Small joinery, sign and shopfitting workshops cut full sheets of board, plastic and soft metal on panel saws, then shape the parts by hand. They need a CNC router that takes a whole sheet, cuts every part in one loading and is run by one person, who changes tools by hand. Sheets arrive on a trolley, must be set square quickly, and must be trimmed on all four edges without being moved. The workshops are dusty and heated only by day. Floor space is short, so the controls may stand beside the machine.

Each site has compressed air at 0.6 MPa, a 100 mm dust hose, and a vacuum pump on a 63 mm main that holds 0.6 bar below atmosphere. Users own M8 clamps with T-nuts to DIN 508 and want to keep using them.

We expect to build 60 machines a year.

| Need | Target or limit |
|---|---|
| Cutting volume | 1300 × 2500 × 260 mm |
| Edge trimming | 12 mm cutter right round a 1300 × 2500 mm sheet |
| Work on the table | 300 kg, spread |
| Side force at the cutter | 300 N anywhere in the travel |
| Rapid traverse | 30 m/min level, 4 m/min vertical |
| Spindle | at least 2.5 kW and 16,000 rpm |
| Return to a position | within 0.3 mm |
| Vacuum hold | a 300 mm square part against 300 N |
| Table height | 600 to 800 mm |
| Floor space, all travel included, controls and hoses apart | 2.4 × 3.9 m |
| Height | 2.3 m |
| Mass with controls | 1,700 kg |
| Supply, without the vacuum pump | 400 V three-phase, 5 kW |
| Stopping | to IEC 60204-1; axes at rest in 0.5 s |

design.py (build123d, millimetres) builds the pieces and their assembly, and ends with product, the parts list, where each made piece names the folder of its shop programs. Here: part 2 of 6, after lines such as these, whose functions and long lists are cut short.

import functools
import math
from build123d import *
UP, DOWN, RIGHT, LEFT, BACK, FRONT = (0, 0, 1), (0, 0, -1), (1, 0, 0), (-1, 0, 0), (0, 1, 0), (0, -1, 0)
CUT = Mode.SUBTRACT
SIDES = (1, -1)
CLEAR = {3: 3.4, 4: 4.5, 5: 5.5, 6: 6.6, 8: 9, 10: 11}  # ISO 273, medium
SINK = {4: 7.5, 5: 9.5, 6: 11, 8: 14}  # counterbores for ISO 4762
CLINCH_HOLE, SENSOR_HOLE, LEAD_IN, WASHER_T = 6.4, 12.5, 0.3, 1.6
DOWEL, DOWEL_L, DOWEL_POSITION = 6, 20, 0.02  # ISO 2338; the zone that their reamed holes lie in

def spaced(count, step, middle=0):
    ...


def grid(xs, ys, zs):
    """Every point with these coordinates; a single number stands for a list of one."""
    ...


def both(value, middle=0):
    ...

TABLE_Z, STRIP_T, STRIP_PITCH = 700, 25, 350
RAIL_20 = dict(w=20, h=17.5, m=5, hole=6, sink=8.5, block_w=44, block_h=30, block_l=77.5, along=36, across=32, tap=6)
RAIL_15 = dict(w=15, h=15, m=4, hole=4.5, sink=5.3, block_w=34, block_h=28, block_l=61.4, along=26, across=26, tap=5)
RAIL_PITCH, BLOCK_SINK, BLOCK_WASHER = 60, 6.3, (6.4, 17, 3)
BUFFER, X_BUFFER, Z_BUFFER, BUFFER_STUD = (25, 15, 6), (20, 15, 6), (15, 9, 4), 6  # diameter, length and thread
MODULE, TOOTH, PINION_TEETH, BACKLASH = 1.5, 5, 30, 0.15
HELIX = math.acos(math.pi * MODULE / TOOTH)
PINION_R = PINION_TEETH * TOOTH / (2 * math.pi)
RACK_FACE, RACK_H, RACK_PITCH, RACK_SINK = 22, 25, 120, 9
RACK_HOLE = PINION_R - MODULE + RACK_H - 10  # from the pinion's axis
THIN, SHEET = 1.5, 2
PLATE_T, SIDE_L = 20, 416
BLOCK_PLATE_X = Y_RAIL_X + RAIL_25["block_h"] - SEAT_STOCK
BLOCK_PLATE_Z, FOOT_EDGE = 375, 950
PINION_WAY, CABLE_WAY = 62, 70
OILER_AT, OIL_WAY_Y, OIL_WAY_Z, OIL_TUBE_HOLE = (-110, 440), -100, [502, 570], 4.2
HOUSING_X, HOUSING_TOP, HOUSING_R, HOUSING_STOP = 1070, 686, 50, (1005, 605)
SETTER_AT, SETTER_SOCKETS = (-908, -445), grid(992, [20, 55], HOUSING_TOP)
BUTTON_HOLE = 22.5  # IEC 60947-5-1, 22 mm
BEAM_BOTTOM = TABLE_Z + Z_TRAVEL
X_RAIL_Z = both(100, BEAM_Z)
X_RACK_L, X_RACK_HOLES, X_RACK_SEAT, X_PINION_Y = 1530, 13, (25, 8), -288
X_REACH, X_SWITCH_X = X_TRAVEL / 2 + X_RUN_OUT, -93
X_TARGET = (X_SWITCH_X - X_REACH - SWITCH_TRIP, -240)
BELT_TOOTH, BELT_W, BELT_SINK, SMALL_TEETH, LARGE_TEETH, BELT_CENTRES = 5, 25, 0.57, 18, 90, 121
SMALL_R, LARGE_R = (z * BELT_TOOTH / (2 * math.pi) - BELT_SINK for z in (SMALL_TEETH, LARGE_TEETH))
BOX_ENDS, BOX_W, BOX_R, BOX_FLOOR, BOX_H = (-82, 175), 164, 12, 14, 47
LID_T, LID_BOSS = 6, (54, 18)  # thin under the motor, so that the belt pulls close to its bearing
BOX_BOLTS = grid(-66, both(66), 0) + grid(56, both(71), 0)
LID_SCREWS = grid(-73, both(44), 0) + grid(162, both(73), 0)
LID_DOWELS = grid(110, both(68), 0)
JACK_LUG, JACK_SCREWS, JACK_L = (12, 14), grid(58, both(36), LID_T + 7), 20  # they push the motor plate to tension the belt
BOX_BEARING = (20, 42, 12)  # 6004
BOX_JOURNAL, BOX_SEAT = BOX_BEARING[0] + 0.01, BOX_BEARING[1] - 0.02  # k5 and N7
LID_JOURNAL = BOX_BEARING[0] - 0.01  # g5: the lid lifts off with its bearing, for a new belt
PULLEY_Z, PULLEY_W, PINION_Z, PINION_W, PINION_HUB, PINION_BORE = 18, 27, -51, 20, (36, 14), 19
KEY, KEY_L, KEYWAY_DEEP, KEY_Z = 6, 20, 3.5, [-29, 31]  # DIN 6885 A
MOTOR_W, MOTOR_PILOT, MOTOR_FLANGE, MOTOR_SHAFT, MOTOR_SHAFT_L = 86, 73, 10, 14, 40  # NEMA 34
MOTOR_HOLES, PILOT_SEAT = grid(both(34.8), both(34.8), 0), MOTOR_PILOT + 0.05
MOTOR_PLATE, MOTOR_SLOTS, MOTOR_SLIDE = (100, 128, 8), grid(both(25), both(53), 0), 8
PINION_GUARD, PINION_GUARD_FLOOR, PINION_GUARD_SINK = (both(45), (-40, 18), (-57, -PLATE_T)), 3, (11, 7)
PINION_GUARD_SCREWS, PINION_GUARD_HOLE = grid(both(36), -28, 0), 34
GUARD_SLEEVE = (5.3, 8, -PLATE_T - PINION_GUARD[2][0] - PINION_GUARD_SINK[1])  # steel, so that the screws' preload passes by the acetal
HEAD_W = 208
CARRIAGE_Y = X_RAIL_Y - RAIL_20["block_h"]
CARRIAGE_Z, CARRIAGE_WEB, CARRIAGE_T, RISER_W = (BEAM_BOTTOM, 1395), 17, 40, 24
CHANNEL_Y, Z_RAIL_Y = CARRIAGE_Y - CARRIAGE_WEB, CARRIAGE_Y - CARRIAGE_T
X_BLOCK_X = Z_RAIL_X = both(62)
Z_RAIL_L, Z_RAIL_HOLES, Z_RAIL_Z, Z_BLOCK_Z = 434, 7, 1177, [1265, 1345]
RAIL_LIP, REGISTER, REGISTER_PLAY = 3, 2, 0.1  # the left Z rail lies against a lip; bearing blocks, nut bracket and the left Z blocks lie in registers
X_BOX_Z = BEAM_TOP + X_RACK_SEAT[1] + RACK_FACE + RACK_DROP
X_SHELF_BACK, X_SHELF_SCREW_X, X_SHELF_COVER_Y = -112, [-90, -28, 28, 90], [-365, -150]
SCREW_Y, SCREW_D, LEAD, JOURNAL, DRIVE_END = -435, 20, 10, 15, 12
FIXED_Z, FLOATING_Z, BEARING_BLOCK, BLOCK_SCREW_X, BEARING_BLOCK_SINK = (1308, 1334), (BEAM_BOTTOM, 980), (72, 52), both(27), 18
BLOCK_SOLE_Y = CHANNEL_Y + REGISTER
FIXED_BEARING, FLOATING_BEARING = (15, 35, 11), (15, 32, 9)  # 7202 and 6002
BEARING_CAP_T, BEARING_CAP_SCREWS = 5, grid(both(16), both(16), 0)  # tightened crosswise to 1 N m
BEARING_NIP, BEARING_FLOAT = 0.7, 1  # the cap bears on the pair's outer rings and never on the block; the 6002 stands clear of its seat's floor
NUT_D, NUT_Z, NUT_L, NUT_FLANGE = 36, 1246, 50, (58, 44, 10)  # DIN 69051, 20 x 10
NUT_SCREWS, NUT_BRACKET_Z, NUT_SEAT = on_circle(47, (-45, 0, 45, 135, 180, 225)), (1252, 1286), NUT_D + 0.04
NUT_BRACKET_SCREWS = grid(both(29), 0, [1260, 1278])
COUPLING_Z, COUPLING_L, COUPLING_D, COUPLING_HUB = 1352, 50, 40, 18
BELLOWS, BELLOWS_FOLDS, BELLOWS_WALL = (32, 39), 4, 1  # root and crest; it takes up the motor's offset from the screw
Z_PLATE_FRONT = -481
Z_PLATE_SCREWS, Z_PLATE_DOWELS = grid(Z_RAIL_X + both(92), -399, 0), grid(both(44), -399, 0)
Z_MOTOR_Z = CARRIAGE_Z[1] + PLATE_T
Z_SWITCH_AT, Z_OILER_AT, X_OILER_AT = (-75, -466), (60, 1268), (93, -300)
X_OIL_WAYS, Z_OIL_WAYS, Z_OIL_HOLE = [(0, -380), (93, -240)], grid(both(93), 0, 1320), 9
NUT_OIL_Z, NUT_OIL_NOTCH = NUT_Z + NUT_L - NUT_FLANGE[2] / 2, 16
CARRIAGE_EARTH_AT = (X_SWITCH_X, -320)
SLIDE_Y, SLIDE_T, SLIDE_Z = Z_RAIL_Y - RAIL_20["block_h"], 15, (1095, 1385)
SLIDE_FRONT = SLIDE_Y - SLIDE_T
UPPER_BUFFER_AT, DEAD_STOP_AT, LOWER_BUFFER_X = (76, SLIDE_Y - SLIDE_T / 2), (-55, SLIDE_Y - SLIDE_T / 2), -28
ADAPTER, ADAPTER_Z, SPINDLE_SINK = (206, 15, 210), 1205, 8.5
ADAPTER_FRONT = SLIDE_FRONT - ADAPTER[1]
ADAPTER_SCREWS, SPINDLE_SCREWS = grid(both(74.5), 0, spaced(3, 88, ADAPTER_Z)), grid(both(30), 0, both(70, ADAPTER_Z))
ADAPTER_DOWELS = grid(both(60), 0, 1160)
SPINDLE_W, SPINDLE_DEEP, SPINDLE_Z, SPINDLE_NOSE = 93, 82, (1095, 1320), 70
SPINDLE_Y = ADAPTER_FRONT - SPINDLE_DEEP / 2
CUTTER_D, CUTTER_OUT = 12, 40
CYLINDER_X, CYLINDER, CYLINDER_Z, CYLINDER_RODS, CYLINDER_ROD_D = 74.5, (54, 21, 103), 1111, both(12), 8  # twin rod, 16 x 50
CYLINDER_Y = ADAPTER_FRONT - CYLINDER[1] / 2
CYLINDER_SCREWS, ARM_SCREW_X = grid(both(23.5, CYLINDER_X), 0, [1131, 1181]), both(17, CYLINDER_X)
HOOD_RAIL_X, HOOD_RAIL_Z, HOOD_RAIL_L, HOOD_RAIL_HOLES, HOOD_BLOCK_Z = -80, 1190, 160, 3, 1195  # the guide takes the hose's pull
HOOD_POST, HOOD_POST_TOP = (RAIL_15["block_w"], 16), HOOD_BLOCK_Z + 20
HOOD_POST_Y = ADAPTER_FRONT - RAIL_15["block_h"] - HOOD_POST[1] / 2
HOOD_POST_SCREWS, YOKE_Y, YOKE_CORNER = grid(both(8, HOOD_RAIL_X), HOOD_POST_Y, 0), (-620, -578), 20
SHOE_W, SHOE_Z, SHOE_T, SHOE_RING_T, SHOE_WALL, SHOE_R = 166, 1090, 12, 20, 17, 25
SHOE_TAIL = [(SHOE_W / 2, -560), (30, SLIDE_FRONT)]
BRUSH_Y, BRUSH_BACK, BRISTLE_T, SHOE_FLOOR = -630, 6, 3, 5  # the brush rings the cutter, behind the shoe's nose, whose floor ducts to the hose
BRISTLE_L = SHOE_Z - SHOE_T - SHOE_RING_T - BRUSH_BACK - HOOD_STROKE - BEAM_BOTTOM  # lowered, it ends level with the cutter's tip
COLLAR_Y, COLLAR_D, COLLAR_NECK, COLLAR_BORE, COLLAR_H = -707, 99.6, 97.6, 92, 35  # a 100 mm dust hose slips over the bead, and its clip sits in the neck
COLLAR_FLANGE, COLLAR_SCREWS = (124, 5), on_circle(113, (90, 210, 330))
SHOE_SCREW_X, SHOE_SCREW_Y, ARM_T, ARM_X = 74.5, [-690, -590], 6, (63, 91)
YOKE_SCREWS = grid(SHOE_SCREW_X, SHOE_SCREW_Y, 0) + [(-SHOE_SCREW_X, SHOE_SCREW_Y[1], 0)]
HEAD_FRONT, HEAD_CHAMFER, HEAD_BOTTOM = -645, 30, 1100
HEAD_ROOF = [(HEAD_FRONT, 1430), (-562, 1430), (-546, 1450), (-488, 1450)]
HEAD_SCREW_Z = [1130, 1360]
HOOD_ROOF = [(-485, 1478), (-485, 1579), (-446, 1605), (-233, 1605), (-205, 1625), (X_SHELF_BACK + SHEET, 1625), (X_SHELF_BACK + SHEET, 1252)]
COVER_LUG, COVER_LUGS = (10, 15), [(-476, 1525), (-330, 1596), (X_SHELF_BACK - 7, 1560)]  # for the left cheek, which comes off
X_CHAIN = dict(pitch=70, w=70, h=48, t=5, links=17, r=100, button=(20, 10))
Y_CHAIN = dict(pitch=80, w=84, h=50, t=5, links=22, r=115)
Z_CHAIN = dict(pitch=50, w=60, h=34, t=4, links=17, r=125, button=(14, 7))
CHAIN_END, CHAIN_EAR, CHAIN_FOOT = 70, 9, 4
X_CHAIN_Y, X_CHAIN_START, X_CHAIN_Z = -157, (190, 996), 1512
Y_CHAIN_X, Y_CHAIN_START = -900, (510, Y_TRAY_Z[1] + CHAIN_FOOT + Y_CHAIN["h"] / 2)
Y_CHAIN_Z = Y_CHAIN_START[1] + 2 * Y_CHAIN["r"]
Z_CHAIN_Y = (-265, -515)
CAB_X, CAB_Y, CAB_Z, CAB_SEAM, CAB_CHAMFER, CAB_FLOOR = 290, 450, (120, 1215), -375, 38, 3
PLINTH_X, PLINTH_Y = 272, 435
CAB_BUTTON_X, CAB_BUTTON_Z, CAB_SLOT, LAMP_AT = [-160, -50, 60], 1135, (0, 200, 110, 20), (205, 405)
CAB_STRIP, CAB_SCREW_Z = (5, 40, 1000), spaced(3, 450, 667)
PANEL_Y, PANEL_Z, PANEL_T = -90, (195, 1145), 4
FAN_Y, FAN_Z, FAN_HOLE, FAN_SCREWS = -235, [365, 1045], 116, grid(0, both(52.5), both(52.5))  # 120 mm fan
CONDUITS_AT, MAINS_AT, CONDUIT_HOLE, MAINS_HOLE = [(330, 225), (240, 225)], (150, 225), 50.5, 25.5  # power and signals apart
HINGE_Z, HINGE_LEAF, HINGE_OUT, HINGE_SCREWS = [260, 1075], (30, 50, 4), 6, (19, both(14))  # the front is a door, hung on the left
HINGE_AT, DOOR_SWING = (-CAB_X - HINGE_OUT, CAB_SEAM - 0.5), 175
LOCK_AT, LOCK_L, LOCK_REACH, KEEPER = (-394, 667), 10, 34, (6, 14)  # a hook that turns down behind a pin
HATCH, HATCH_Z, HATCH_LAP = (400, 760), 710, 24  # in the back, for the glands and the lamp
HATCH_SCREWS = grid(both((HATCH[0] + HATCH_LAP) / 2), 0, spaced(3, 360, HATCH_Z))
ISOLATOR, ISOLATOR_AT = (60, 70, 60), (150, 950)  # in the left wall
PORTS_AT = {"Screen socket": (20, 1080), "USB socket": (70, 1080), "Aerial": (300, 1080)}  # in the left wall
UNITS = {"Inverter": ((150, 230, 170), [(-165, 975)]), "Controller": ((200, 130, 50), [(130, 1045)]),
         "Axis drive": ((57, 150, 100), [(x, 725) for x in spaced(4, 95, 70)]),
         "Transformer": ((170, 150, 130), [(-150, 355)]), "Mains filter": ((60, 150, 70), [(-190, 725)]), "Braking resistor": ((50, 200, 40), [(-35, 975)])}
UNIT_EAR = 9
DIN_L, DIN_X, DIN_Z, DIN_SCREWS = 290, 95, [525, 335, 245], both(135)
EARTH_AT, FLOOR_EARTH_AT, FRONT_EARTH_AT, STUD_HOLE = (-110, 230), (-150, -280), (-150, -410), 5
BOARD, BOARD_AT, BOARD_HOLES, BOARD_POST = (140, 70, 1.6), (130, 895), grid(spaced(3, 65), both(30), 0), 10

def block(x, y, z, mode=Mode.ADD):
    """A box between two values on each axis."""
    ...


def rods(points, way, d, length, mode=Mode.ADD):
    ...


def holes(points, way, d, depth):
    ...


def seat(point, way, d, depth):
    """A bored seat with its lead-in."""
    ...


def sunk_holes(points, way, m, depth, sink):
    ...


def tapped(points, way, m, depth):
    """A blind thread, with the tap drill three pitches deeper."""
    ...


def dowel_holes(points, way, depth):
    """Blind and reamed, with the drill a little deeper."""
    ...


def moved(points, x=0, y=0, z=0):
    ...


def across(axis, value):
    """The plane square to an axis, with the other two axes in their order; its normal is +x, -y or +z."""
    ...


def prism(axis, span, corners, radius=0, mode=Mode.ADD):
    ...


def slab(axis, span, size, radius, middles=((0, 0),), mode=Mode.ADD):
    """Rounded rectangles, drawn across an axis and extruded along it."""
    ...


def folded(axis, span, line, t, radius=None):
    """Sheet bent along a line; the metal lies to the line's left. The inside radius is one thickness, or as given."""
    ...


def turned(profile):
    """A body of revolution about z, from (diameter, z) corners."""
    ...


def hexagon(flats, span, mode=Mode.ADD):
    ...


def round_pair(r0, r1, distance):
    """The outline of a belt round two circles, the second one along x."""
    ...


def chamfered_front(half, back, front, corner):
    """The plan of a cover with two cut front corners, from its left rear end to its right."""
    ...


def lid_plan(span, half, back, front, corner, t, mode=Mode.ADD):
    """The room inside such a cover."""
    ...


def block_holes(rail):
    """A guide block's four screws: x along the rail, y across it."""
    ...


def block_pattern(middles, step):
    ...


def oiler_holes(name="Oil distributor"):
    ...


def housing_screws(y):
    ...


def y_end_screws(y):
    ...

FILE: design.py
def housing_end(button=False, chain=False):
    with BuildPart() as end:
        with BuildSketch(Plane.XZ) as outline:
            Polygon((BLOCK_PLATE_X, BLOCK_PLATE_Z), (HOUSING_X, BLOCK_PLATE_Z), (HOUSING_X, HOUSING_TOP), (FOOT_EDGE, HOUSING_TOP), (FOOT_EDGE, TABLE_Z), (BLOCK_PLATE_X, TABLE_Z), align=None)
            fillet(outline.vertices().sort_by_distance((HOUSING_X, HOUSING_TOP, 0))[0], HOUSING_R)
        extrude(amount=SHEET / 2, both=True)
        holes(housing_screws(-SHEET / 2), BACK, CLEAR[5], SHEET)
        if button:
            holes([(HOUSING_STOP[0], -SHEET / 2, HOUSING_STOP[1])], BACK, BUTTON_HOLE, SHEET)
        if chain:
            slab("y", both(SHEET / 2), chain_window(Y_CHAIN), 3, [(-Y_CHAIN_X, Y_CHAIN_Z)], CUT)
            block((BLOCK_PLATE_X, -Y_CHAIN_X), both(SHEET), both(15, Y_CHAIN_Z), CUT)  # the housing slides off past the cables
            holes(y_end_screws(-SHEET / 2), BACK, CLINCH_HOLE, SHEET)
    return end.part


def make_housing_front():
    return housing_end(button=True)


def make_housing_rear_right():
    return housing_end()


def make_housing_rear_left():
    return housing_end(chain=True)


def housing_wrap(sockets=()):
    with BuildPart() as wrap:
        folded("y", both(SIDE_L / 2), [(HOUSING_X, BLOCK_PLATE_Z), (HOUSING_X, HOUSING_TOP), (FOOT_EDGE + 1, HOUSING_TOP)], SHEET, HOUSING_R - SHEET)
        if sockets:
            holes([(x, -y, z) for x, y, z in sockets], DOWN, SENSOR_HOLE, SHEET)
    return wrap.part


def make_housing_wrap_right():
    return housing_wrap()


def make_housing_wrap_left():
    return housing_wrap(SETTER_SOCKETS)


# Belt box, the same on X and on both sides of Y

def box_outline(span):
    slab("z", span, (BOX_ENDS[1] - BOX_ENDS[0], BOX_W), BOX_R, [(sum(BOX_ENDS) / 2, 0)])


def make_belt_box():
    with BuildPart() as box:
        box_outline((0, BOX_H))
        holes(BOX_BOLTS, UP, 10.5, BOX_H)  # wide, to set the mesh
        extrude(Pos(0, 0, BOX_FLOOR) * round_pair(LARGE_R + 5, 30, BELT_CENTRES), BOX_H - BOX_FLOOR, dir=UP, mode=CUT)
        seat((0, 0, BOX_FLOOR), DOWN, BOX_SEAT, BOX_BEARING[2])
        holes([(0, 0, 0)], UP, BOX_BEARING[1] - 6, BOX_FLOOR)
        tapped(moved(LID_SCREWS + moved(MOTOR_SLOTS, BELT_CENTRES), z=BOX_H), DOWN, 6, 14)
        dowel_holes(moved(LID_DOWELS, z=BOX_H), DOWN, DOWEL_L - LID_T)
    return box.part


def make_belt_box_lid():
    with BuildPart() as lid:
        box_outline((0, LID_T))
        rods([(0, 0, 0)], UP, *LID_BOSS)
        slab("z", (0, LID_BOSS[1]), JACK_LUG, 2, [p[:2] for p in JACK_SCREWS])
        holes(BOX_BOLTS[:2], UP, 19, LID_T)  # the box's bolts stay tight while the lid is off
        slab("z", (0, LID_T), (19, 39), 9, [(x, math.copysign(BOX_W / 2, y)) for x, y, _ in BOX_BOLTS[2:]], CUT)
        seat((0, 0, 0), UP, BOX_SEAT, BOX_BEARING[2])
        holes([(0, 0, 0)], UP, BOX_BEARING[1] - 6, LID_BOSS[1])
        slab("z", (0, LID_T), (40 + MOTOR_SLIDE, 40), 19, [(BELT_CENTRES, 0)], CUT)
        holes(LID_SCREWS + moved(MOTOR_SLOTS, BELT_CENTRES), UP, CLEAR[6], LID_T)
        holes(LID_DOWELS, UP, DOWEL, LID_T)
        holes(moved(JACK_SCREWS, -JACK_LUG[0] / 2), RIGHT, 4, JACK_LUG[0])
    return lid.part


def make_motor_plate():
    with BuildPart() as plate:
        slab("z", (0, MOTOR_PLATE[2]), MOTOR_PLATE[:2], 6)
        holes([(0, 0, 0)], UP, MOTOR_PILOT + 0.4, MOTOR_PLATE[2])
        holes(MOTOR_HOLES, UP, 6, MOTOR_PLATE[2])
        with BuildSketch():  # the plate slides to tension the belt
            with Locations(*MOTOR_SLOTS):
                SlotCenterToCenter(MOTOR_SLIDE, 7)
        extrude(amount=MOTOR_PLATE[2], mode=CUT)
    return plate.part


PINION_OIL_AT = (PINION_GUARD[0][0], 0, PINION_Z + PINION_W / 2)


def make_pinion_guard():
    """Keeps fingers from the nip, and holds the oil tube to the teeth."""
    low, high = PINION_GUARD[2]
    with BuildPart() as guard:
        block(*PINION_GUARD)
        holes([(0, 0, high)], DOWN, PINION_WAY, high - low - PINION_GUARD_FLOOR)
        holes([(0, 0, low)], UP, PINION_GUARD_HOLE, PINION_GUARD_FLOOR)
        holes(moved(PINION_GUARD_SCREWS, z=low), UP, GUARD_SLEEVE[1] + 0.2, high - low)
        holes(moved(PINION_GUARD_SCREWS, z=low), UP, *PINION_GUARD_SINK)
        holes([PINION_OIL_AT], RIGHT, OIL_TUBE_HOLE, -PINION_OIL_AT[0])
    return guard.part


STACK_TOP, END_WASHER, END_THREAD = BOX_H + BOX_BEARING[2], (8.4, 24, 2), 12
HUB_TOP, SHAFT_COLLAR = PINION_Z + PINION_W + PINION_HUB[1], 25
# Both ends stop short, so that their screws clamp ring, shim and pulley on one side of the collar, and pinion, spacer and ring on the other
SHAFT_START, SHAFT_STEP, SHAFT_END = PINION_Z + 0.5, HUB_TOP + 0.5, STACK_TOP - 0.5
SHAFT_PROFILE = [(PINION_BORE - 1, SHAFT_START), (PINION_BORE - 0.02, SHAFT_START + 0.5), (PINION_BORE - 0.02, SHAFT_STEP), (BOX_JOURNAL, SHAFT_STEP),
                 (BOX_JOURNAL, BOX_FLOOR), (SHAFT_COLLAR, BOX_FLOOR), (SHAFT_COLLAR, PULLEY_Z), (LID_JOURNAL, PULLEY_Z),
                 (LID_JOURNAL, SHAFT_END - 0.5), (BOX_BEARING[0] - 1, SHAFT_END)]
PINION_SPACER = (BOX_BEARING[0] + 0.2, 26, BOX_FLOOR - BOX_BEARING[2] - HUB_TOP)
KEYWAYS = [(d / 2 - KEYWAY_DEEP, z) for d, z in zip((PINION_BORE, BOX_BEARING[0]), KEY_Z)]


def make_pinion_shaft():
    with BuildPart() as shaft:
        turned([(0, SHAFT_START), *SHAFT_PROFILE, (0, SHAFT_END)])
        tapped([(0, 0, SHAFT_START)], UP, 8, END_THREAD)
        tapped([(0, 0, SHAFT_END)], DOWN, 8, END_THREAD)
        for floor, z in KEYWAYS:
            with BuildSketch(across("x", floor)):
                with Locations((0, z)):
                    SlotOverall(KEY_L, KEY, rotation=90)
            extrude(amount=KEY, mode=CUT)
    return shaft.part


def make_pinion_spacer():
    bore, d, length = PINION_SPACER
    with BuildPart() as spacer:
        turned([(bore, 0), (d, 0), (d, length), (bore, length)])
    return spacer.part


# Carriage and slide

def x_block_screws(y):
    return grid(block_pattern(X_BLOCK_X, RAIL_20["along"]), y, block_pattern(X_RAIL_Z, RAIL_20["across"]))


def z_block_screws(y):
    return grid(block_pattern(Z_RAIL_X, RAIL_20["across"]), y, block_pattern(Z_BLOCK_Z, RAIL_20["along"]))


def bearing_block_screws(span, y):
    return grid(BLOCK_SCREW_X, y, sum(span) / 2)


def x_shelf_screws(y):
    return grid(X_SHELF_SCREW_X, y, X_BOX_Z - PLATE_T / 2)


CARRIAGE_SINK, REGISTER_W = 7, BEARING_BLOCK[0] + REGISTER_PLAY


def make_carriage_plate():
    with BuildPart() as plate:
        block(both(HEAD_W / 2), (CHANNEL_Y, CARRIAGE_Y), CARRIAGE_Z)
        for x in Z_RAIL_X:
            block(both(RISER_W / 2, x), (Z_RAIL_Y, CHANNEL_Y), CARRIAGE_Z)
        block((Z_RAIL_X[0] - RISER_W / 2, Z_RAIL_X[0] - RAIL_20["w"] / 2), (Z_RAIL_Y - RAIL_LIP, Z_RAIL_Y), CARRIAGE_Z)
        block(both(REGISTER_W / 2), (CHANNEL_Y, BLOCK_SOLE_Y), CARRIAGE_Z, CUT)
        sunk_holes(x_block_screws(CHANNEL_Y), BACK, 5, CARRIAGE_WEB, BLOCK_SINK)
        sunk_holes(x_shelf_screws(CHANNEL_Y), BACK, 6, CARRIAGE_WEB, CARRIAGE_SINK)
        holes(bearing_block_screws(FIXED_Z, CHANNEL_Y) + bearing_block_screws(FLOATING_Z, CHANNEL_Y), BACK, 6, CARRIAGE_WEB)
        tapped(grid(Z_RAIL_X, Z_RAIL_Y, spaced(Z_RAIL_HOLES, RAIL_PITCH, Z_RAIL_Z)), BACK, 5, 13)
        tapped(moved(Z_PLATE_SCREWS, z=CARRIAGE_Z[1]), DOWN, 6, 17)
        holes(moved(Z_PLATE_DOWELS, z=CARRIAGE_Z[1]), DOWN, DOWEL, DOWEL_L / 2 + 2)
    return plate.part


def x_box_point(u, v, z):
    return (v, X_PINION_Y + u, z)


def make_x_shelf():
    low = X_BOX_Z - PLATE_T
    with BuildPart() as shelf:
        block(both(HEAD_W / 2), (CARRIAGE_Y, X_SHELF_BACK), (low, X_BOX_Z))
        holes([(0, X_PINION_Y, low)], UP, PINION_WAY, PLATE_T)
        holes([x_box_point(u, v, low) for u, v, _ in BOX_BOLTS], UP, 8, PLATE_T)
        holes([(-u, X_PINION_Y - v, low) for u, v, _ in PINION_GUARD_SCREWS], UP, 5, PLATE_T)
        holes([(*p, low) for p in [(X_SWITCH_X, X_TARGET[1]), *X_OIL_WAYS]], UP, SENSOR_HOLE, PLATE_T)
        tapped(grid(X_OILER_AT[0], [X_OILER_AT[1] + h for h in oiler_holes("Carriage oil distributor")], X_BOX_Z) + [(*CARRIAGE_EARTH_AT, X_BOX_Z)], DOWN, 5, 10)
        tapped(x_shelf_screws(CARRIAGE_Y), BACK, 6, 17)
        for side in SIDES:
            tapped(grid(side * HEAD_W / 2, X_SHELF_COVER_Y, low + PLATE_T / 2), (-side, 0, 0), 5, 10)
    return shelf.part


def make_z_motor_plate():
    with BuildPart() as plate:
        block(both(HEAD_W / 2 - 1), (Z_PLATE_FRONT, CARRIAGE_Y), (-PLATE_T, 0))
        seat((0, SCREW_Y, 0), DOWN, PILOT_SEAT, 2.5)
        holes([(0, SCREW_Y, 0)], DOWN, 46, PLATE_T)
        tapped(moved(MOTOR_HOLES, 0, SCREW_Y), DOWN, 6, 12)
        sunk_holes(Z_PLATE_SCREWS, DOWN, 6, PLATE_T, CARRIAGE_SINK + 3)
        holes([(*Z_SWITCH_AT, 0)], DOWN, SENSOR_HOLE, PLATE_T)
        holes(Z_PLATE_DOWELS, DOWN, DOWEL, PLATE_T)
        holes([(*DEAD_STOP_AT, 0)], DOWN, 8, PLATE_T)
        tapped([(*UPPER_BUFFER_AT, -PLATE_T)], UP, Z_BUFFER[2], BUFFER_STUD + 2)
    return plate.part


def bearing_block(span, bearing, depth, nip=0):
    """Built on the screw's axis; its sole lies toward +y. The outer rings stand out by nip, for the cap to clamp them."""
    sole = BLOCK_SOLE_Y - SCREW_Y
    block(both(BEARING_BLOCK[0] / 2), (sole - BEARING_BLOCK[1], sole), (span[0], span[1] - nip))
    seat((0, 0, span[1] - nip), DOWN, bearing[1], depth - nip)  # H7
    holes([(0, 0, span[0])], UP, bearing[1] - 5, span[1] - span[0])
    sunk_holes(bearing_block_screws(span, sole - BEARING_BLOCK[1]), BACK, 6, BEARING_BLOCK[1], BEARING_BLOCK_SINK)


def make_fixed_bearing_block():
    with BuildPart() as part:
        bearing_block(FIXED_Z, FIXED_BEARING, 2 * FIXED_BEARING[2], BEARING_NIP)
        tapped(moved(BEARING_CAP_SCREWS, z=FIXED_Z[1] - BEARING_NIP), DOWN, 4, 10)
    return part.part


def make_floating_bearing_block():
    with BuildPart() as part:
        bearing_block(FLOATING_Z, FLOATING_BEARING, FLOATING_BEARING[2] + BEARING_FLOAT)
    return part.part


def make_bearing_cap():
    with BuildPart() as cap:
        slab("z", (0, BEARING_CAP_T), (44, 44), 4)
        holes([(0, 0, 0)], UP, FIXED_BEARING[1] - 5, BEARING_CAP_T)
        holes(BEARING_CAP_SCREWS, UP, CLEAR[4], BEARING_CAP_T)
    return cap.part


def make_nut_bracket():
    with BuildPart() as bracket:
        block(both(BEARING_BLOCK[0] / 2), (SLIDE_Y - SCREW_Y, NUT_D / 2 + 5), NUT_BRACKET_Z)
        seat((0, 0, NUT_BRACKET_Z[1]), DOWN, NUT_SEAT, NUT_BRACKET_Z[1] - NUT_BRACKET_Z[0])
        tapped(moved(NUT_SCREWS, z=NUT_BRACKET_Z[1]), DOWN, 6, 12)
        tapped([(LOWER_BUFFER_X, 0, NUT_BRACKET_Z[0])], UP, Z_BUFFER[2], BUFFER_STUD + 2)
        tapped(moved(NUT_BRACKET_SCREWS, 0, SLIDE_Y - SCREW_Y), BACK, 6, 14)
    return bracket.part


def make_slide_plate():
    with BuildPart() as plate:
        block(both(HEAD_W / 2), (SLIDE_FRONT, SLIDE_Y), SLIDE_Z)
        for span in ((Z_RAIL_X[0] + RAIL_20["block_w"] / 2, -REGISTER_W / 2), (REGISTER_W / 2, REGISTER_W / 2 + 3)):
            block(span, (SLIDE_Y, SLIDE_Y + REGISTER), SLIDE_Z)
        sunk_holes(z_block_screws(SLIDE_FRONT), BACK, 5, SLIDE_T, BLOCK_SINK)
        sunk_holes(moved(NUT_BRACKET_SCREWS, 0, SLIDE_FRONT), BACK, 6, SLIDE_T, CARRIAGE_SINK)
        holes(moved(ADAPTER_SCREWS, 0, SLIDE_FRONT), BACK, 6, SLIDE_T)
        dowel_holes(moved(ADAPTER_DOWELS, 0, SLIDE_FRONT), BACK, DOWEL_L / 2)
        holes(moved(Z_OIL_WAYS + [(0, 0, NUT_OIL_Z)], 0, SLIDE_FRONT), BACK, Z_OIL_HOLE, SLIDE_T)
        for side in SIDES:
            tapped(grid(side * HEAD_W / 2, SLIDE_Y - SLIDE_T / 2, HEAD_SCREW_Z), (-side, 0, 0), 5, 10)
    return plate.part


def make_spindle_adapter():
    top = ADAPTER_Z + ADAPTER[2] / 2
    with BuildPart() as plate:
        block(both(ADAPTER[0] / 2), (-ADAPTER[1], 0), both(ADAPTER[2] / 2, ADAPTER_Z))
        sunk_holes(moved(ADAPTER_SCREWS, 0, -ADAPTER[1]), BACK, 6, ADAPTER[1], CARRIAGE_SINK)
        sunk_holes(SPINDLE_SCREWS, FRONT, 8, ADAPTER[1], SPINDLE_SINK)
        holes(CYLINDER_SCREWS + grid(HOOD_RAIL_X, 0, spaced(HOOD_RAIL_HOLES, RAIL_PITCH, HOOD_RAIL_Z)), FRONT, 4, ADAPTER[1])
        holes(grid(Z_OILER_AT[0], 0, [Z_OILER_AT[1] + h for h in oiler_holes("Slide oil distributor")]), FRONT, 5, ADAPTER[1])
        holes(ADAPTER_DOWELS, FRONT, DOWEL, ADAPTER[1])
        slab("y", (-ADAPTER[1], 0), (NUT_OIL_NOTCH, 2 * (top - NUT_OIL_Z) + NUT_OIL_NOTCH), 7, [(0, top)], CUT)
    return plate.part


def shoe_outline(span, inset=0, mode=Mode.ADD, nose=COLLAR_Y):
    half = [(SHOE_W / 2, nose), *SHOE_TAIL]
    with BuildSketch(across("z", span[0])) as outline:
        Polygon(*half, *[(-x, y) for x, y in half[::-1]], align=None)
        fillet([v for v in outline.vertices() if v.Y > nose + 1], SHOE_R)
        with Locations((0, nose)):
            Circle(SHOE_W / 2)
        if inset:
            offset(amount=-inset)
    extrude(outline.sketch, span[1] - span[0], dir=UP, mode=mode)


def brush_band(span, width):
    """A band along the middle of the shoe's wall, round the cutter."""
    with BuildPart() as band:
        shoe_outline(span, (SHOE_WALL - width) / 2, nose=BRUSH_Y)
        shoe_outline(span, (SHOE_WALL + width) / 2, CUT, BRUSH_Y)
    return band.part


def make_shoe_top():
    with BuildPart() as top:
        shoe_outline((-SHOE_T, 0))
        holes([(0, SPINDLE_Y, 0)], DOWN, SPINDLE_NOSE + 4, SHOE_T)
        holes([(0, COLLAR_Y, 0)], DOWN, COLLAR_D + 0.2, SHOE_T)
        holes([(0, COLLAR_Y, -SHOE_T)], UP, COLLAR_FLANGE[0] + 0.4, COLLAR_FLANGE[1])
        holes(moved(COLLAR_SCREWS, 0, COLLAR_Y), DOWN, 4, SHOE_T)
        holes(grid(both(SHOE_SCREW_X), SHOE_SCREW_Y, 0), DOWN, CLEAR[5], SHOE_T)
    return top.part


def make_shoe_ring():
    rim = (-SHOE_RING_T - BRUSH_BACK, -SHOE_RING_T)
    groove = brush_band(rim, BRUSH_BACK)
    with BuildPart() as ring:
        shoe_outline((-SHOE_RING_T, 0))
        shoe_outline(rim, nose=BRUSH_Y)
        shoe_outline((SHOE_FLOOR - SHOE_RING_T, 0), SHOE_WALL, CUT)
        shoe_outline((rim[0], 0), SHOE_WALL, CUT, BRUSH_Y)
        add(groove, mode=CUT)
        holes(grid(both(SHOE_SCREW_X), SHOE_SCREW_Y, 0), DOWN, 5, SHOE_RING_T)
    return ring.part


COLLAR_FOOT, COLLAR_SHOULDER = -SHOE_T, COLLAR_FLANGE[1] - SHOE_T
COLLAR_LEAD = [(COLLAR_D - 4, COLLAR_H), (COLLAR_D, COLLAR_H - 4)]
COLLAR_WAIST = [(COLLAR_D, COLLAR_H - 6), (COLLAR_NECK, COLLAR_H - 9), (COLLAR_NECK, 1), (COLLAR_D, 0)]
COLLAR_BASE = [(COLLAR_D, COLLAR_SHOULDER), (COLLAR_FLANGE[0], COLLAR_SHOULDER), (COLLAR_FLANGE[0], COLLAR_FOOT)]


def make_hose_collar():
    with BuildPart() as collar:
        turned([(COLLAR_BORE, COLLAR_H), *COLLAR_LEAD, *COLLAR_WAIST, *COLLAR_BASE, (COLLAR_BORE, COLLAR_FOOT)])
        holes(moved(COLLAR_SCREWS, z=COLLAR_FOOT), UP, CLEAR[4], COLLAR_FLANGE[1])
    return collar.part


def make_hood_arm():
    """A yoke round the spindle: the cylinder pushes its right leg, and the guide holds its left."""
    (inner, outer), (near, far), (left, right) = both(CYLINDER[0] / 2, CYLINDER_X), ARM_X, both(HOOD_POST[0] / 2, HOOD_RAIL_X)
    (front, rear), heel = YOKE_Y, HOOD_POST_Y + HOOD_POST[1] / 2
    outline = [(inner, SPINDLE_Y), (inner, ADAPTER_FRONT - 1), (outer, ADAPTER_FRONT - 1), (outer, SPINDLE_Y), (far, SHOE_SCREW_Y[1]), (far, COLLAR_Y - 25), (near, COLLAR_Y - 25),
               (near, front), (left + YOKE_CORNER, front), (left, front + YOKE_CORNER), (left, heel), (right, heel), (right, rear), (near, rear)]
    with BuildPart() as arm:
        prism("z", (0, ARM_T), outline, 3)
        holes(YOKE_SCREWS + HOOD_POST_SCREWS, UP, CLEAR[5], ARM_T)
        holes(grid(ARM_SCREW_X, CYLINDER_Y, 0), UP, CLEAR[4], ARM_T)
    return arm.part


def hood_block_screws(y):
    return grid(both(RAIL_15["across"] / 2, HOOD_RAIL_X), y, both(RAIL_15["along"] / 2, HOOD_BLOCK_Z))


def make_hood_post():
    front, rear = both(HOOD_POST[1] / 2, HOOD_POST_Y)
    with BuildPart() as post:
        block(both(HOOD_POST[0] / 2, HOOD_RAIL_X), (front, rear), (SHOE_Z + ARM_T, HOOD_POST_TOP))
        holes(hood_block_screws(front), BACK, CLEAR[4], HOOD_POST[1])
        tapped(moved(HOOD_POST_SCREWS, z=SHOE_Z + ARM_T), UP, 5, 16)
    return post.part


HEAD_X = HEAD_W / 2 + THIN


def head_screws(side):
    return grid(side * HEAD_X, SLIDE_Y - SLIDE_T / 2, HEAD_SCREW_Z)


def ear_screws(chain):
    """A flanged chain end's two screws, to either side."""
    return both(chain["w"] / 2 + CHAIN_EAR)


def chain_window(chain):
    return chain["w"] - 4 * chain["t"], chain["h"] - 6

def make_head_cover():
    (_, low), *step, (back, high) = HEAD_ROOF
    with BuildPart() as cover:
        folded("z", (HEAD_BOTTOM, high), chamfered_front(HEAD_X, SLIDE_Y - 1, HEAD_FRONT, HEAD_CHAMFER), THIN)
        prism("x", both(HEAD_W), [(HEAD_FRONT - 1, low), *step, (HEAD_FRONT - 1, high)], mode=CUT)
        block(both(HEAD_W), (back, SLIDE_Y), (SLIDE_Z[1], high), CUT)
        for side in SIDES:
            holes(head_screws(side), (-side, 0, 0), CLEAR[5], THIN)
    return cover.part


def make_head_cover_top():
    back, high = HEAD_ROOF[-1]
    with BuildPart() as top:
        folded("x", both(HEAD_X), HEAD_ROOF[::-1], THIN)
        lid_plan((HEAD_BOTTOM, high), HEAD_X, back, HEAD_FRONT, HEAD_CHAMFER, THIN, Mode.INTERSECT)
        wide, deep = chain_window(Z_CHAIN)
        slab("z", (high - THIN, high), (wide, 2 * (back - Z_CHAIN_Y[1]) + deep), 3, [(0, back)], CUT)  # open to the rear: the cover comes off past the cables
        holes(grid(ear_screws(Z_CHAIN), Z_CHAIN_Y[1], high), DOWN, CLINCH_HOLE, THIN)
    return top.part


HOOD_TOP = HOOD_ROOF[2][1]


def make_carriage_cover():
    with BuildPart() as cover:
        folded("x", both(HEAD_W / 2), HOOD_ROOF[::-1], THIN)
        slab("z", (HOOD_TOP - THIN, HOOD_TOP), chain_window(Z_CHAIN), 3, [(0, Z_CHAIN_Y[0])], CUT)
        holes(grid(ear_screws(Z_CHAIN), Z_CHAIN_Y[0], HOOD_TOP), DOWN, CLINCH_HOLE, THIN)
    return cover.part


def x_end_screws(x):
    return grid(x, X_CHAIN_Y, both(X_CHAIN["h"] / 2 + CHAIN_EAR, X_CHAIN_Z))


def carriage_cover_side(chain):
    front, low = HOOD_ROOF[0][0], HOOD_ROOF[-1][1]
    with BuildPart() as side:
        prism("x", both(THIN / 2), [(front, Z_MOTOR_Z + 2), *HOOD_ROOF[1:], (CARRIAGE_Y, low), (CARRIAGE_Y, Z_MOTOR_Z + 2)], 2 * THIN)
        holes(grid(-THIN / 2, X_SHELF_COVER_Y, X_BOX_Z - PLATE_T / 2), RIGHT, CLEAR[5], THIN)
        if chain:
            slab("x", both(THIN / 2), chain_window(X_CHAIN), 3, [(X_CHAIN_Y, X_CHAIN_Z)], CUT)
            holes(x_end_screws(-THIN / 2), RIGHT, CLINCH_HOLE, THIN)
        else:
            holes([(-THIN / 2, *p) for p in COVER_LUGS], RIGHT, CLEAR[5], THIN)
    return side.part


def make_carriage_cover_right():
    return carriage_cover_side(True)


def make_carriage_cover_left():
    return carriage_cover_side(False)


def make_cover_lug():
    length, square = COVER_LUG
    with BuildPart() as lug:
        block((0, length), both(square / 2), both(square / 2))
        holes([(0, 0, 0)], RIGHT, 5, length)
    return lug.part


# Cabinet

def make_plinth_half():
    with BuildPart() as half:
        folded("z", (0, CAB_Z[0]), chamfered_front(PLINTH_X, 0, -PLINTH_Y, CAB_CHAMFER), CAB_FLOOR)
    return half.part


def make_cabinet_floor():
    with BuildPart() as floor:
        slab("z", (0, CAB_FLOOR), (2 * CAB_X, CAB_Y - CAB_SEAM), 2 * SHEET, [(0, (CAB_Y + CAB_SEAM) / 2)])
        holes([(*FLOOR_EARTH_AT, 0)], UP, STUD_HOLE, CAB_FLOOR)
    return floor.part


CAB_LOW = CAB_Z[0] + CAB_FLOOR


def make_cabinet_back():
    """The right wall and the back."""
    with BuildPart() as wall:
        folded("z", (CAB_LOW, CAB_Z[1] - SHEET), [(CAB_X, CAB_SEAM), (CAB_X, CAB_Y), (SHEET - CAB_X, CAB_Y)], SHEET)
        prism("y", (CAB_Y - SHEET, CAB_Y), [(-CAB_X, CAB_Z[1]), (-CAB_X, CAB_Z[1] - 4 * SHEET), (4 * SHEET - CAB_X, CAB_Z[1])], mode=CUT)
        holes([(CAB_X, *p) for p in CONDUITS_AT], LEFT, CONDUIT_HOLE, SHEET)
        slab("y", (CAB_Y - SHEET, CAB_Y), HATCH, 10, [(0, HATCH_Z)], CUT)
        holes(moved(HATCH_SCREWS, 0, CAB_Y), FRONT, CLINCH_HOLE, SHEET)
        holes([(MAINS_AT[0], CAB_Y, MAINS_AT[1])], FRONT, MAINS_HOLE, SHEET)
    return wall.part


def make_cabinet_hatch():
    with BuildPart() as hatch:
        slab("y", (0, SHEET), [size + 2 * HATCH_LAP for size in HATCH], 10, [(0, HATCH_Z)])
        holes(HATCH_SCREWS, BACK, CLEAR[5], SHEET)
    return hatch.part


def hinge_screws(way, x):
    """Those in the cabinet's wall (way 1) or in the door (way -1)."""
    return grid(x, HINGE_AT[1] + way * HINGE_SCREWS[0], [z + v for z in HINGE_Z for v in HINGE_SCREWS[1]])


def make_cabinet_top():
    """The left wall and the roof."""
    with BuildPart() as wall:
        folded("y", (CAB_SEAM, CAB_Y), [(CAB_X, CAB_Z[1]), (-CAB_X, CAB_Z[1]), (-CAB_X, CAB_LOW)], SHEET)
        slab("z", (CAB_Z[1] - SHEET, CAB_Z[1]), CAB_SLOT[2:], 2, [CAB_SLOT[:2]], CUT)  # takes the arm of the touch monitor, which the user sets up
        holes([(*LAMP_AT, CAB_Z[1])], DOWN, BUTTON_HOLE, SHEET)
        holes([(-CAB_X, *p) for p in (ISOLATOR_AT, *PORTS_AT.values())], RIGHT, BUTTON_HOLE, SHEET)
        holes(hinge_screws(1, -CAB_X), RIGHT, CLINCH_HOLE, SHEET)
        holes(grid(-CAB_X, FAN_Y, FAN_Z), RIGHT, FAN_HOLE, SHEET)
        holes([p for z in FAN_Z for p in moved(FAN_SCREWS, -CAB_X, FAN_Y, z)], RIGHT, CLEAR[4], SHEET)
    return wall.part


def make_cover_strip():
    t, w, h = CAB_STRIP
    with BuildPart() as part:
        block(both(t / 2), both(w / 2), both(h / 2))
        holes(grid(-t / 2, -w / 4, [z - CAB_SCREW_Z[1] for z in CAB_SCREW_Z]), RIGHT, 5, t)
    return part.part


def make_cabinet_front():
    with BuildPart() as front:
        folded("z", (CAB_LOW, CAB_Z[1]), chamfered_front(CAB_X, CAB_SEAM - 1, -CAB_Y, CAB_CHAMFER), SHEET)
        holes(grid(CAB_BUTTON_X, -CAB_Y, CAB_BUTTON_Z), BACK, BUTTON_HOLE, SHEET)
        holes(hinge_screws(-1, -CAB_X), RIGHT, CLINCH_HOLE, SHEET)
        holes([(CAB_X, *LOCK_AT)], LEFT, BUTTON_HOLE, SHEET)
    return front.part


def make_cabinet_front_lid():
    with BuildPart() as lid:
        lid_plan((0, SHEET), CAB_X, CAB_SEAM - 1, -CAB_Y, CAB_CHAMFER, SHEET)
    return lid.part


def make_cabinet_front_sill():
    with BuildPart() as sill:
        lid_plan((0, SHEET), CAB_X, CAB_SEAM - 1, -CAB_Y, CAB_CHAMFER, SHEET)
        holes([(*FRONT_EARTH_AT, 0)], UP, STUD_HOLE, SHEET)
    return sill.part


def unit_screws(name, y):
    (_, h, _), spots = UNITS[name]
    return [p for x, z in spots for p in grid(x, y, both(h / 2 + UNIT_EAR, z))]


def board_posts(y):
    return [(BOARD_AT[0] + u, y, BOARD_AT[1] + v) for u, v, _ in BOARD_HOLES]


def din_screws(y):
    return grid([DIN_X + x for x in DIN_SCREWS], y, DIN_Z)


PANEL_SCREWS = grid(both(CAB_X - SHEET - 3 * CAB_STRIP[1] / 4), PANEL_Y, CAB_SCREW_Z)


def make_mounting_panel():
    with BuildPart() as panel:
        slab("y", (PANEL_Y, PANEL_Y + PANEL_T), (2 * CAB_X - 36, PANEL_Z[1] - PANEL_Z[0]), 5, [(0, sum(PANEL_Z) / 2)])
        holes(PANEL_SCREWS, BACK, CLEAR[5], PANEL_T)
        holes([p for name in UNITS for p in unit_screws(name, PANEL_Y)] + din_screws(PANEL_Y), BACK, 4, PANEL_T)
        holes(board_posts(PANEL_Y), BACK, 3, PANEL_T)
        holes([(EARTH_AT[0], PANEL_Y, EARTH_AT[1])], BACK, STUD_HOLE, PANEL_T)
    return panel.part


def make_interface_board():
    with BuildPart() as board:
        slab("z", (0, BOARD[2]), BOARD[:2], 2)
        holes(BOARD_HOLES, UP, 3.2, BOARD[2])
    return board.part


# Bought parts, to their catalogue sizes

HEADS = {"ISO4762": {4: (7, 4, 3), 5: (8.5, 5, 4), 6: (10, 6, 5), 8: (13, 8, 6), 10: (16, 10, 8)},
         "ISO7380": {3: (5.7, 1.65, 2), 4: (7.6, 2.2, 2.5), 5: (9.5, 2.75, 3), 6: (10.5, 3.3, 4), 8: (14, 4.4, 5)}}


def make_screw(standard, m, length):
    d, k, key = HEADS[standard][m]
    crown = [(d, k)] if standard == "ISO4762" else [(d, 0.15 * k), (0.9 * d, 0.4 * k), (1.3 * key, k)]
    with BuildPart() as screw:
        turned([(0, -length), (m, -length), (m, 0), (d, 0), *crown, (0, k)])
        hexagon(key, (0.45 * k, k), CUT)
    return screw.part


def make_nut(m, flats, height):
    with BuildPart() as nut:
        hexagon(flats, (0, height))
        holes([(0, 0, 0)], UP, m, height)
    return nut.part


def make_ring(bore, d, height):
    with BuildPart() as ring:
        turned([(bore, 0), (d, 0), (d, height), (bore, height)])
    return ring.part


def race(bearing):
    return bearing[0] + 0.32 * (bearing[1] - bearing[0])


def make_inner_ring(bearing):
    return make_ring(bearing[0], race(bearing), bearing[2])


def make_outer_ring(bearing):
    return make_ring(race(bearing) + 0.06, bearing[1], bearing[2])


def make_dowel(d, length):
    with BuildPart() as pin:
        rods([(0, 0, 0)], UP, d, length)
    return pin.part


def make_set_screw(m, length):
    with BuildPart() as screw:
        rods([(0, 0, 0)], DOWN, m, length)
        hexagon(m / 2, (-m / 3, 0), CUT)
    return screw.part


def make_clinch_nut():
    with BuildPart() as nut:
        turned([(5, -0.9), (CLINCH_HOLE, -0.9), (CLINCH_HOLE, 0), (8.7, 0), (8.7, 2), (5, 2)])
    return nut.part


def make_spacer(m, flats, length, stud):
    with BuildPart() as spacer:
        hexagon(flats, (0, length))
        rods([(0, 0, 0)], DOWN, m, stud)
        holes([(0, 0, length)], DOWN, m, 2.4 * m)
    return spacer.part


def make_levelling_foot():
    with BuildPart() as foot:
        turned([(0, 0), (110, 0), (110, 10), (44, 26), (20, 26), (20, 115), (0, 115)])
        hexagon(24, (26, 36))
    return foot.part


def make_buffer(d, length, m):
    with BuildPart() as buffer:
        turned([(0, -BUFFER_STUD), (m, -BUFFER_STUD), (m, 0), (d, 0), (d, 0.85 * length), (d - 0.3 * length, length), (0, length)])
    return buffer.part


def make_grommet(hole, bore, wall):
    with BuildPart() as grommet:
        turned([(bore, 2), (hole + 6, 2), (hole + 6, 0), (hole, 0), (hole, -wall), (hole + 1.5, -wall), (hole - 1, -wall - 3), (bore, -wall - 3)])
    return grommet.part


def rail_section(rail, play=0):
    w, h = rail["w"] / 2 + play, rail["h"]
    half = [(w, 0), (w, 0.3 * h), (w - 3, 0.3 * h + 3), (w - 3, 0.78 * h - 3), (w, 0.78 * h), (w, h - 2 + play), (w - 2, h + play)]
    return half + [(-y, z) for y, z in half[::-1]]


def make_rail(rail, length, count):
    with BuildPart() as part:
        prism("x", both(length / 2), rail_section(rail))
        holes(grid(spaced(count, RAIL_PITCH), 0, 0), UP, rail["hole"], rail["h"])
        holes(grid(spaced(count, RAIL_PITCH), 0, rail["h"]), DOWN, SINK[rail["m"]], rail["sink"])
    return part.part


def make_guide_block(rail):
    length, w, h = rail["block_l"], rail["block_w"], rail["block_h"]
    with BuildPart() as part:
        block(both(length / 2 - 13), both(w / 2), (5, h))
        block(both(length / 2), both(w / 2 - 0.5), (5, h - 1))  # end caps and seals
        prism("x", both(length), rail_section(rail, 0.04), mode=CUT)
        holes(moved(block_holes(rail), z=h), DOWN, rail["m"], rail["tap"])
    return part.part


TOOTH_SLOPE = math.tan(math.radians(20)) / math.cos(HELIX)  # of the flanks, seen along the pinion's axis
RACK_LINE = PINION_R - RACK_HOLE


def make_rack(length, count):
    """Along x, with its screws on y = 0 and its teeth toward -y."""
    tip, root, back = RACK_LINE - MODULE, RACK_LINE + 1.25 * MODULE, RACK_LINE - MODULE + RACK_H
    gap, lean = TOOTH / 4 + BACKLASH / 2, math.tan(HELIX) * RACK_FACE
    flanks = [(-gap - MODULE * TOOTH_SLOPE, tip), (1.25 * MODULE * TOOTH_SLOPE - gap, root)]
    flanks += [(-x, y) for x, y in flanks[::-1]]
    teeth = [(x + u - lean / 2, y) for x in spaced(round(length / TOOTH) + 5, TOOTH) for u, y in flanks]
    with BuildPart() as rack:
        block(both(length / 2), (tip - 1, back), (0, RACK_FACE))
        sunk_holes(grid(spaced(count, RACK_PITCH), 0, RACK_FACE), DOWN, 6, RACK_FACE, RACK_SINK)
        with BuildSketch():
            Polygon(*teeth, (teeth[-1][0], tip - 2), (teeth[0][0], tip - 2), align=None)
        extrude(amount=math.hypot(lean, RACK_FACE), dir=(lean, 0, RACK_FACE), clean=False, mode=CUT)
    return rack.part


KEY_TOP = KEY - KEYWAY_DEEP
PINION_SET_Z = PINION_Z + PINION_W + 6


def make_pinion():
    """A tooth points along +y at the middle of the face; the keyway lies along +x."""
    pressure = math.atan(TOOTH_SLOPE)
    base, twist = PINION_R * math.cos(pressure), -math.degrees(math.tan(HELIX) * PINION_W / PINION_R)

    def flank(r, k, side):
        roll = math.acos(min(base / r, 1))
        half = (TOOTH / 4 - 0.03) / PINION_R + TOOTH_SLOPE - pressure - math.tan(roll) + roll
        return Vector(r, 0).rotate(Axis.Z, 90 - twist / 2 + 360 * k / PINION_TEETH + side * math.degrees(half))

    radii = [PINION_R - 1.25 * MODULE, PINION_R, PINION_R + MODULE]
    with BuildSketch() as outline:
        with BuildLine():
            for k in range(PINION_TEETH):
                rise, fall = [flank(r, k, -1) for r in radii], [flank(r, k, 1) for r in radii[::-1]]
                ThreePointArc(*rise)
                Line(rise[-1], fall[0])
                ThreePointArc(*fall)
                Line(fall[-1], flank(radii[0], k + 1, -1))
        make_face()
    with BuildPart() as pinion:
        add(Solid.extrude_linear_with_rotation(Pos(0, 0, PINION_Z) * outline.face(), (0, 0, PINION_Z), (0, 0, PINION_W), twist))
        rods([(0, 0, PINION_Z + PINION_W)], UP, *PINION_HUB)
        holes([(0, 0, PINION_Z)], UP, PINION_BORE, PINION_W + PINION_HUB[1])
        block((0, PINION_BORE / 2 + KEY_TOP + 0.3), both(KEY / 2), (PINION_Z, HUB_TOP), CUT)
        holes([(0, 0, PINION_SET_Z)], RIGHT, 6, PINION_HUB[0])
    return pinion.part


def make_key(width, length):
    with BuildPart() as key:
        with BuildSketch(Plane.YZ):
            SlotOverall(length, width, rotation=90)
        extrude(amount=width)
    return key.part


def belt_teeth(radius, teeth):
    with BuildSketch(across("z", PULLEY_Z)) as outline:
        Circle(radius)
        with PolarLocations(radius - 0.65, teeth):
            Circle(1.5, mode=CUT)
    extrude(outline.sketch, PULLEY_W, dir=UP)


SHIM_T, SMALL_HUB, SMALL_SET_Z = 2, (26, 12), 52


def make_large_pulley():
    with BuildPart() as pulley:
        belt_teeth(LARGE_R, LARGE_TEETH)
        holes([(0, 0, PULLEY_Z)], UP, BOX_BEARING[0], BOX_H)
        block((0, BOX_BEARING[0] / 2 + KEY_TOP + 0.3), both(KEY / 2), (PULLEY_Z, BOX_H), CUT)
        with Locations((0, 0, PULLEY_Z + PULLEY_W / 2)), PolarLocations(44, 6):
            Cylinder(13, PULLEY_W, mode=CUT)
    return pulley.part


def motor_keyway(span):
    block((0, MOTOR_SHAFT / 2 + 2.3), both(2.5), span, CUT)


def make_small_pulley():
    top = PULLEY_Z + PULLEY_W + 1
    with BuildPart() as pulley:
        belt_teeth(SMALL_R, SMALL_TEETH)
        rods([(0, 0, PULLEY_Z - 1), (0, 0, top - 1)], UP, 32, 1)
        rods([(0, 0, top)], UP, *SMALL_HUB)
        holes([(0, 0, 0)], UP, MOTOR_SHAFT, top + SMALL_HUB[1])
        motor_keyway((0, top + SMALL_HUB[1]))
        holes([(0, 0, SMALL_SET_Z)], LEFT, 4, SMALL_HUB[0])
    return pulley.part


def make_belt():
    """Its back only."""
    with BuildPart() as belt:
        for more, mode in ((2 * BELT_SINK, Mode.ADD), (0, CUT)):
            extrude(Pos(0, 0, PULLEY_Z + PULLEY_W / 2) * round_pair(LARGE_R + more, SMALL_R + more, BELT_CENTRES), BELT_W / 2, both=True, mode=mode)
    return belt.part


MOTOR_PLUGS = both(14)


def make_motor(length):
    """The flange lies on z = 0, the stator above it; the encoder, and on Z the brake, are under the rear cap."""
    with BuildPart() as motor:
        slab("z", (0, length - 28), (MOTOR_W, MOTOR_W), 4)
        slab("z", (MOTOR_FLANGE, length), (28, 28), 6, [p[:2] for p in grid(both(MOTOR_W / 2), both(MOTOR_W / 2), 0)], CUT)
        slab("z", (length - 28, length), (76, 76), 26)
        rods([(0, 0, 0)], DOWN, MOTOR_PILOT, 2)
        rods(grid(MOTOR_PLUGS, 0, length - 14), BACK, 15, 52)  # keyed sockets: windings and encoder
        holes(MOTOR_HOLES, UP, CLEAR[6], MOTOR_FLANGE)
        holes([(0, 0, -2)], UP, MOTOR_SHAFT + 0.06, 14)
        holes([(0, 0, 12)], UP, 48.1, 76)
    return motor.part


def make_rotor():
    with BuildPart() as rotor:
        rods([(0, 0, -MOTOR_SHAFT_L)], UP, MOTOR_SHAFT, MOTOR_SHAFT_L + 13)
        rods([(0, 0, 12.05)], UP, 48, 75.9)
        block((0, MOTOR_SHAFT / 2 + 2), both(2.5), (2 - MOTOR_SHAFT_L, 27 - MOTOR_SHAFT_L))
    return rotor.part


SCREW_FOOT, SCREW_SHOULDER = FLOATING_Z[1] - FLOATING_BEARING[2], FIXED_Z[1] - 2 * FIXED_BEARING[2]
LOCKNUT_L, SCREW_KEY, SCREW_KEY_AT = 14, (4, 16), (DRIVE_END / 2 - 2.5, 0, COUPLING_Z + 11)


def make_ball_screw():
    thread_end, top, keyway = FIXED_Z[1] + LOCKNUT_L + 4, COUPLING_Z + 21, make_key(*SCREW_KEY)
    with BuildPart() as screw:
        turned([(0, SCREW_FOOT), (JOURNAL, SCREW_FOOT), (JOURNAL, FLOATING_Z[1]), (SCREW_D, FLOATING_Z[1]), (SCREW_D, SCREW_SHOULDER),
                (JOURNAL, SCREW_SHOULDER), (JOURNAL, thread_end), (DRIVE_END, thread_end), (DRIVE_END, top), (0, top)])
        with Locations(SCREW_KEY_AT):
            add(keyway, mode=CUT)
    return screw.part


def make_ball_nut():
    d, flats, t = NUT_FLANGE
    with BuildPart() as nut:
        rods([(0, 0, NUT_L - t)], UP, d, t)
        block(both(d), both(flats / 2), (0, NUT_L), Mode.INTERSECT)
        rods([(0, 0, 0)], UP, NUT_D, NUT_L)
        holes([(0, 0, 0)], UP, SCREW_D + 0.06, NUT_L)
        holes(moved(NUT_SCREWS, z=NUT_L), DOWN, CLEAR[6], t)
    return nut.part


def make_locknut():
    with BuildPart() as nut:
        slab("z", (5, LOCKNUT_L), (22, 22), 5)
        rods([(0, 0, 0)], UP, 21, 5)
        holes([(0, 0, 0)], UP, JOURNAL, LOCKNUT_L)
    return nut.part


def make_coupling():
    """Two clamp hubs, and a bellows of stainless foil between them, drawn as a thicker zigzag"""
    low, high, halves = COUPLING_HUB, COUPLING_L - COUPLING_HUB, 2 * BELLOWS_FOLDS
    folds = [(BELLOWS[k % 2], low + (high - low) * k / halves) for k in range(halves + 1)]
    with BuildPart() as coupling:
        turned([(DRIVE_END, 0), (COUPLING_D, 0), (COUPLING_D, low), *folds, (COUPLING_D, high), (COUPLING_D, COUPLING_L),
                (MOTOR_SHAFT, COUPLING_L), (MOTOR_SHAFT, high), *[(d - 2 * BELLOWS_WALL, z) for d, z in folds[::-1]], (DRIVE_END, low)])
        motor_keyway((high, COUPLING_L))
        block((0, DRIVE_END / 2 + 1.8), both(2), (0, low), CUT)
    return coupling.part


NUT_BOTTOM, SPINDLE_TOP = BEAM_BOTTOM + CUTTER_OUT, 1372
NOSE_Z = NUT_BOTTOM + 34


def make_spindle():
    with BuildPart() as spindle:
        slab("z", SPINDLE_Z, (SPINDLE_W, SPINDLE_DEEP), 4)
        slab("z", SPINDLE_Z, (6, 4), 1, [p[:2] for p in grid(both(SPINDLE_W / 2), spaced(6, 11), 0)], CUT)  # cooling fins
        slab("z", (SPINDLE_Z[1], SPINDLE_TOP), (SPINDLE_W - 8, SPINDLE_DEEP - 4), 14)  # fan cowl
        rods([(0, 0, NOSE_Z)], UP, SPINDLE_NOSE, SPINDLE_Z[0] - NOSE_Z)
        rods([(0, 0, SPINDLE_TOP)], UP, 26, 20)  # keyed socket
        holes([(0, 0, NOSE_Z)], UP, 30.06, 60)
        holes([(0, 0, NOSE_Z + 60)], UP, 44.1, 150)
        holes(moved(SPINDLE_SCREWS, 0, SPINDLE_DEEP / 2), FRONT, 8, 15)
    return spindle.part


COLLET_D, COLLET_TIP, COLLET_SEAT, COLLET_L = 25, 18, 9, 34  # DIN 6499, ER25


def make_spindle_shaft():
    """z from the collet nut's face."""
    bearing_z = NOSE_Z - NUT_BOTTOM + 60
    with BuildPart() as shaft:
        turned([(COLLET_D, COLLET_SEAT), (32, COLLET_SEAT), (32, 26), (30, 26), (30, bearing_z + 0.05), (44, bearing_z + 0.05), (44, bearing_z + 149.95),
                (0, bearing_z + 149.95), (0, 45), (COLLET_TIP, 45), (COLLET_TIP, COLLET_L)])
    return shaft.part


def make_collet():
    with BuildPart() as collet:
        turned([(CUTTER_D, 0), (19, 0), (COLLET_D, 5), (COLLET_D, COLLET_SEAT), (COLLET_TIP, COLLET_L), (CUTTER_D, COLLET_L)])
        with Locations((0, 0, 12)), PolarLocations(10, 6):
            Box(10, 0.8, 28, mode=CUT)
    return collet.part


def make_collet_nut():
    with BuildPart() as nut:
        turned([(19, 0), (36, 0), (42, 4), (42, 21), (32, 21), (32, 6), (COLLET_D, 6), (COLLET_D, 5)])
        with Locations((0, 0, 10)), PolarLocations(21, 6):
            Box(5, 6, 20, mode=CUT)
    return nut.part


def make_cutter():
    with BuildPart() as cutter:
        rods([(0, 0, 0)], UP, CUTTER_D, CUTTER_OUT + 35)
        for side in SIDES:
            prism("z", (0, 32), [(side * 2, 0), (side * 7, 0), (side * 7, side * 7), (-side * 2, side * 7)], mode=CUT)
    return cutter.part


def make_brush():
    """Its backing, a little wider than the groove, and its bristles as one band"""
    bands = brush_band((-BRUSH_BACK, 0), BRUSH_BACK + 0.1), brush_band((-BRUSH_BACK - BRISTLE_L, -BRUSH_BACK), BRISTLE_T)
    with BuildPart() as brush:
        add(bands)
    return brush.part


def make_hood_cylinder():
    with BuildPart() as body:
        slab("z", (0, CYLINDER[2]), CYLINDER[:2], 2)
        holes(grid(CYLINDER_RODS, 0, 0), UP, CYLINDER_ROD_D + 0.06, CYLINDER[2] - 10)
        holes(moved(CYLINDER_SCREWS, -CYLINDER_X, -CYLINDER[1] / 2, -CYLINDER_Z), BACK, CLEAR[4], CYLINDER[1])
    return body.part


def make_hood_piston():
    low = SHOE_Z + ARM_T - CYLINDER_Z
    with BuildPart() as piston:
        slab("z", (low, low + 8), (CYLINDER[0] - 1, CYLINDER[1] - 1), 2)
        rods(grid(CYLINDER_RODS, 0, low), UP, CYLINDER_ROD_D, CYLINDER[2] - 10 - low)
        holes(moved(grid(ARM_SCREW_X, 0, low), -CYLINDER_X), UP, 4, 8)
    return piston.part


PIN_BODY, PIN_BARREL, PIN_NOSE, PIN_SHOULDER, PIN_HEXAGON = 100, 20, 5, (28, 10), (17, 8)
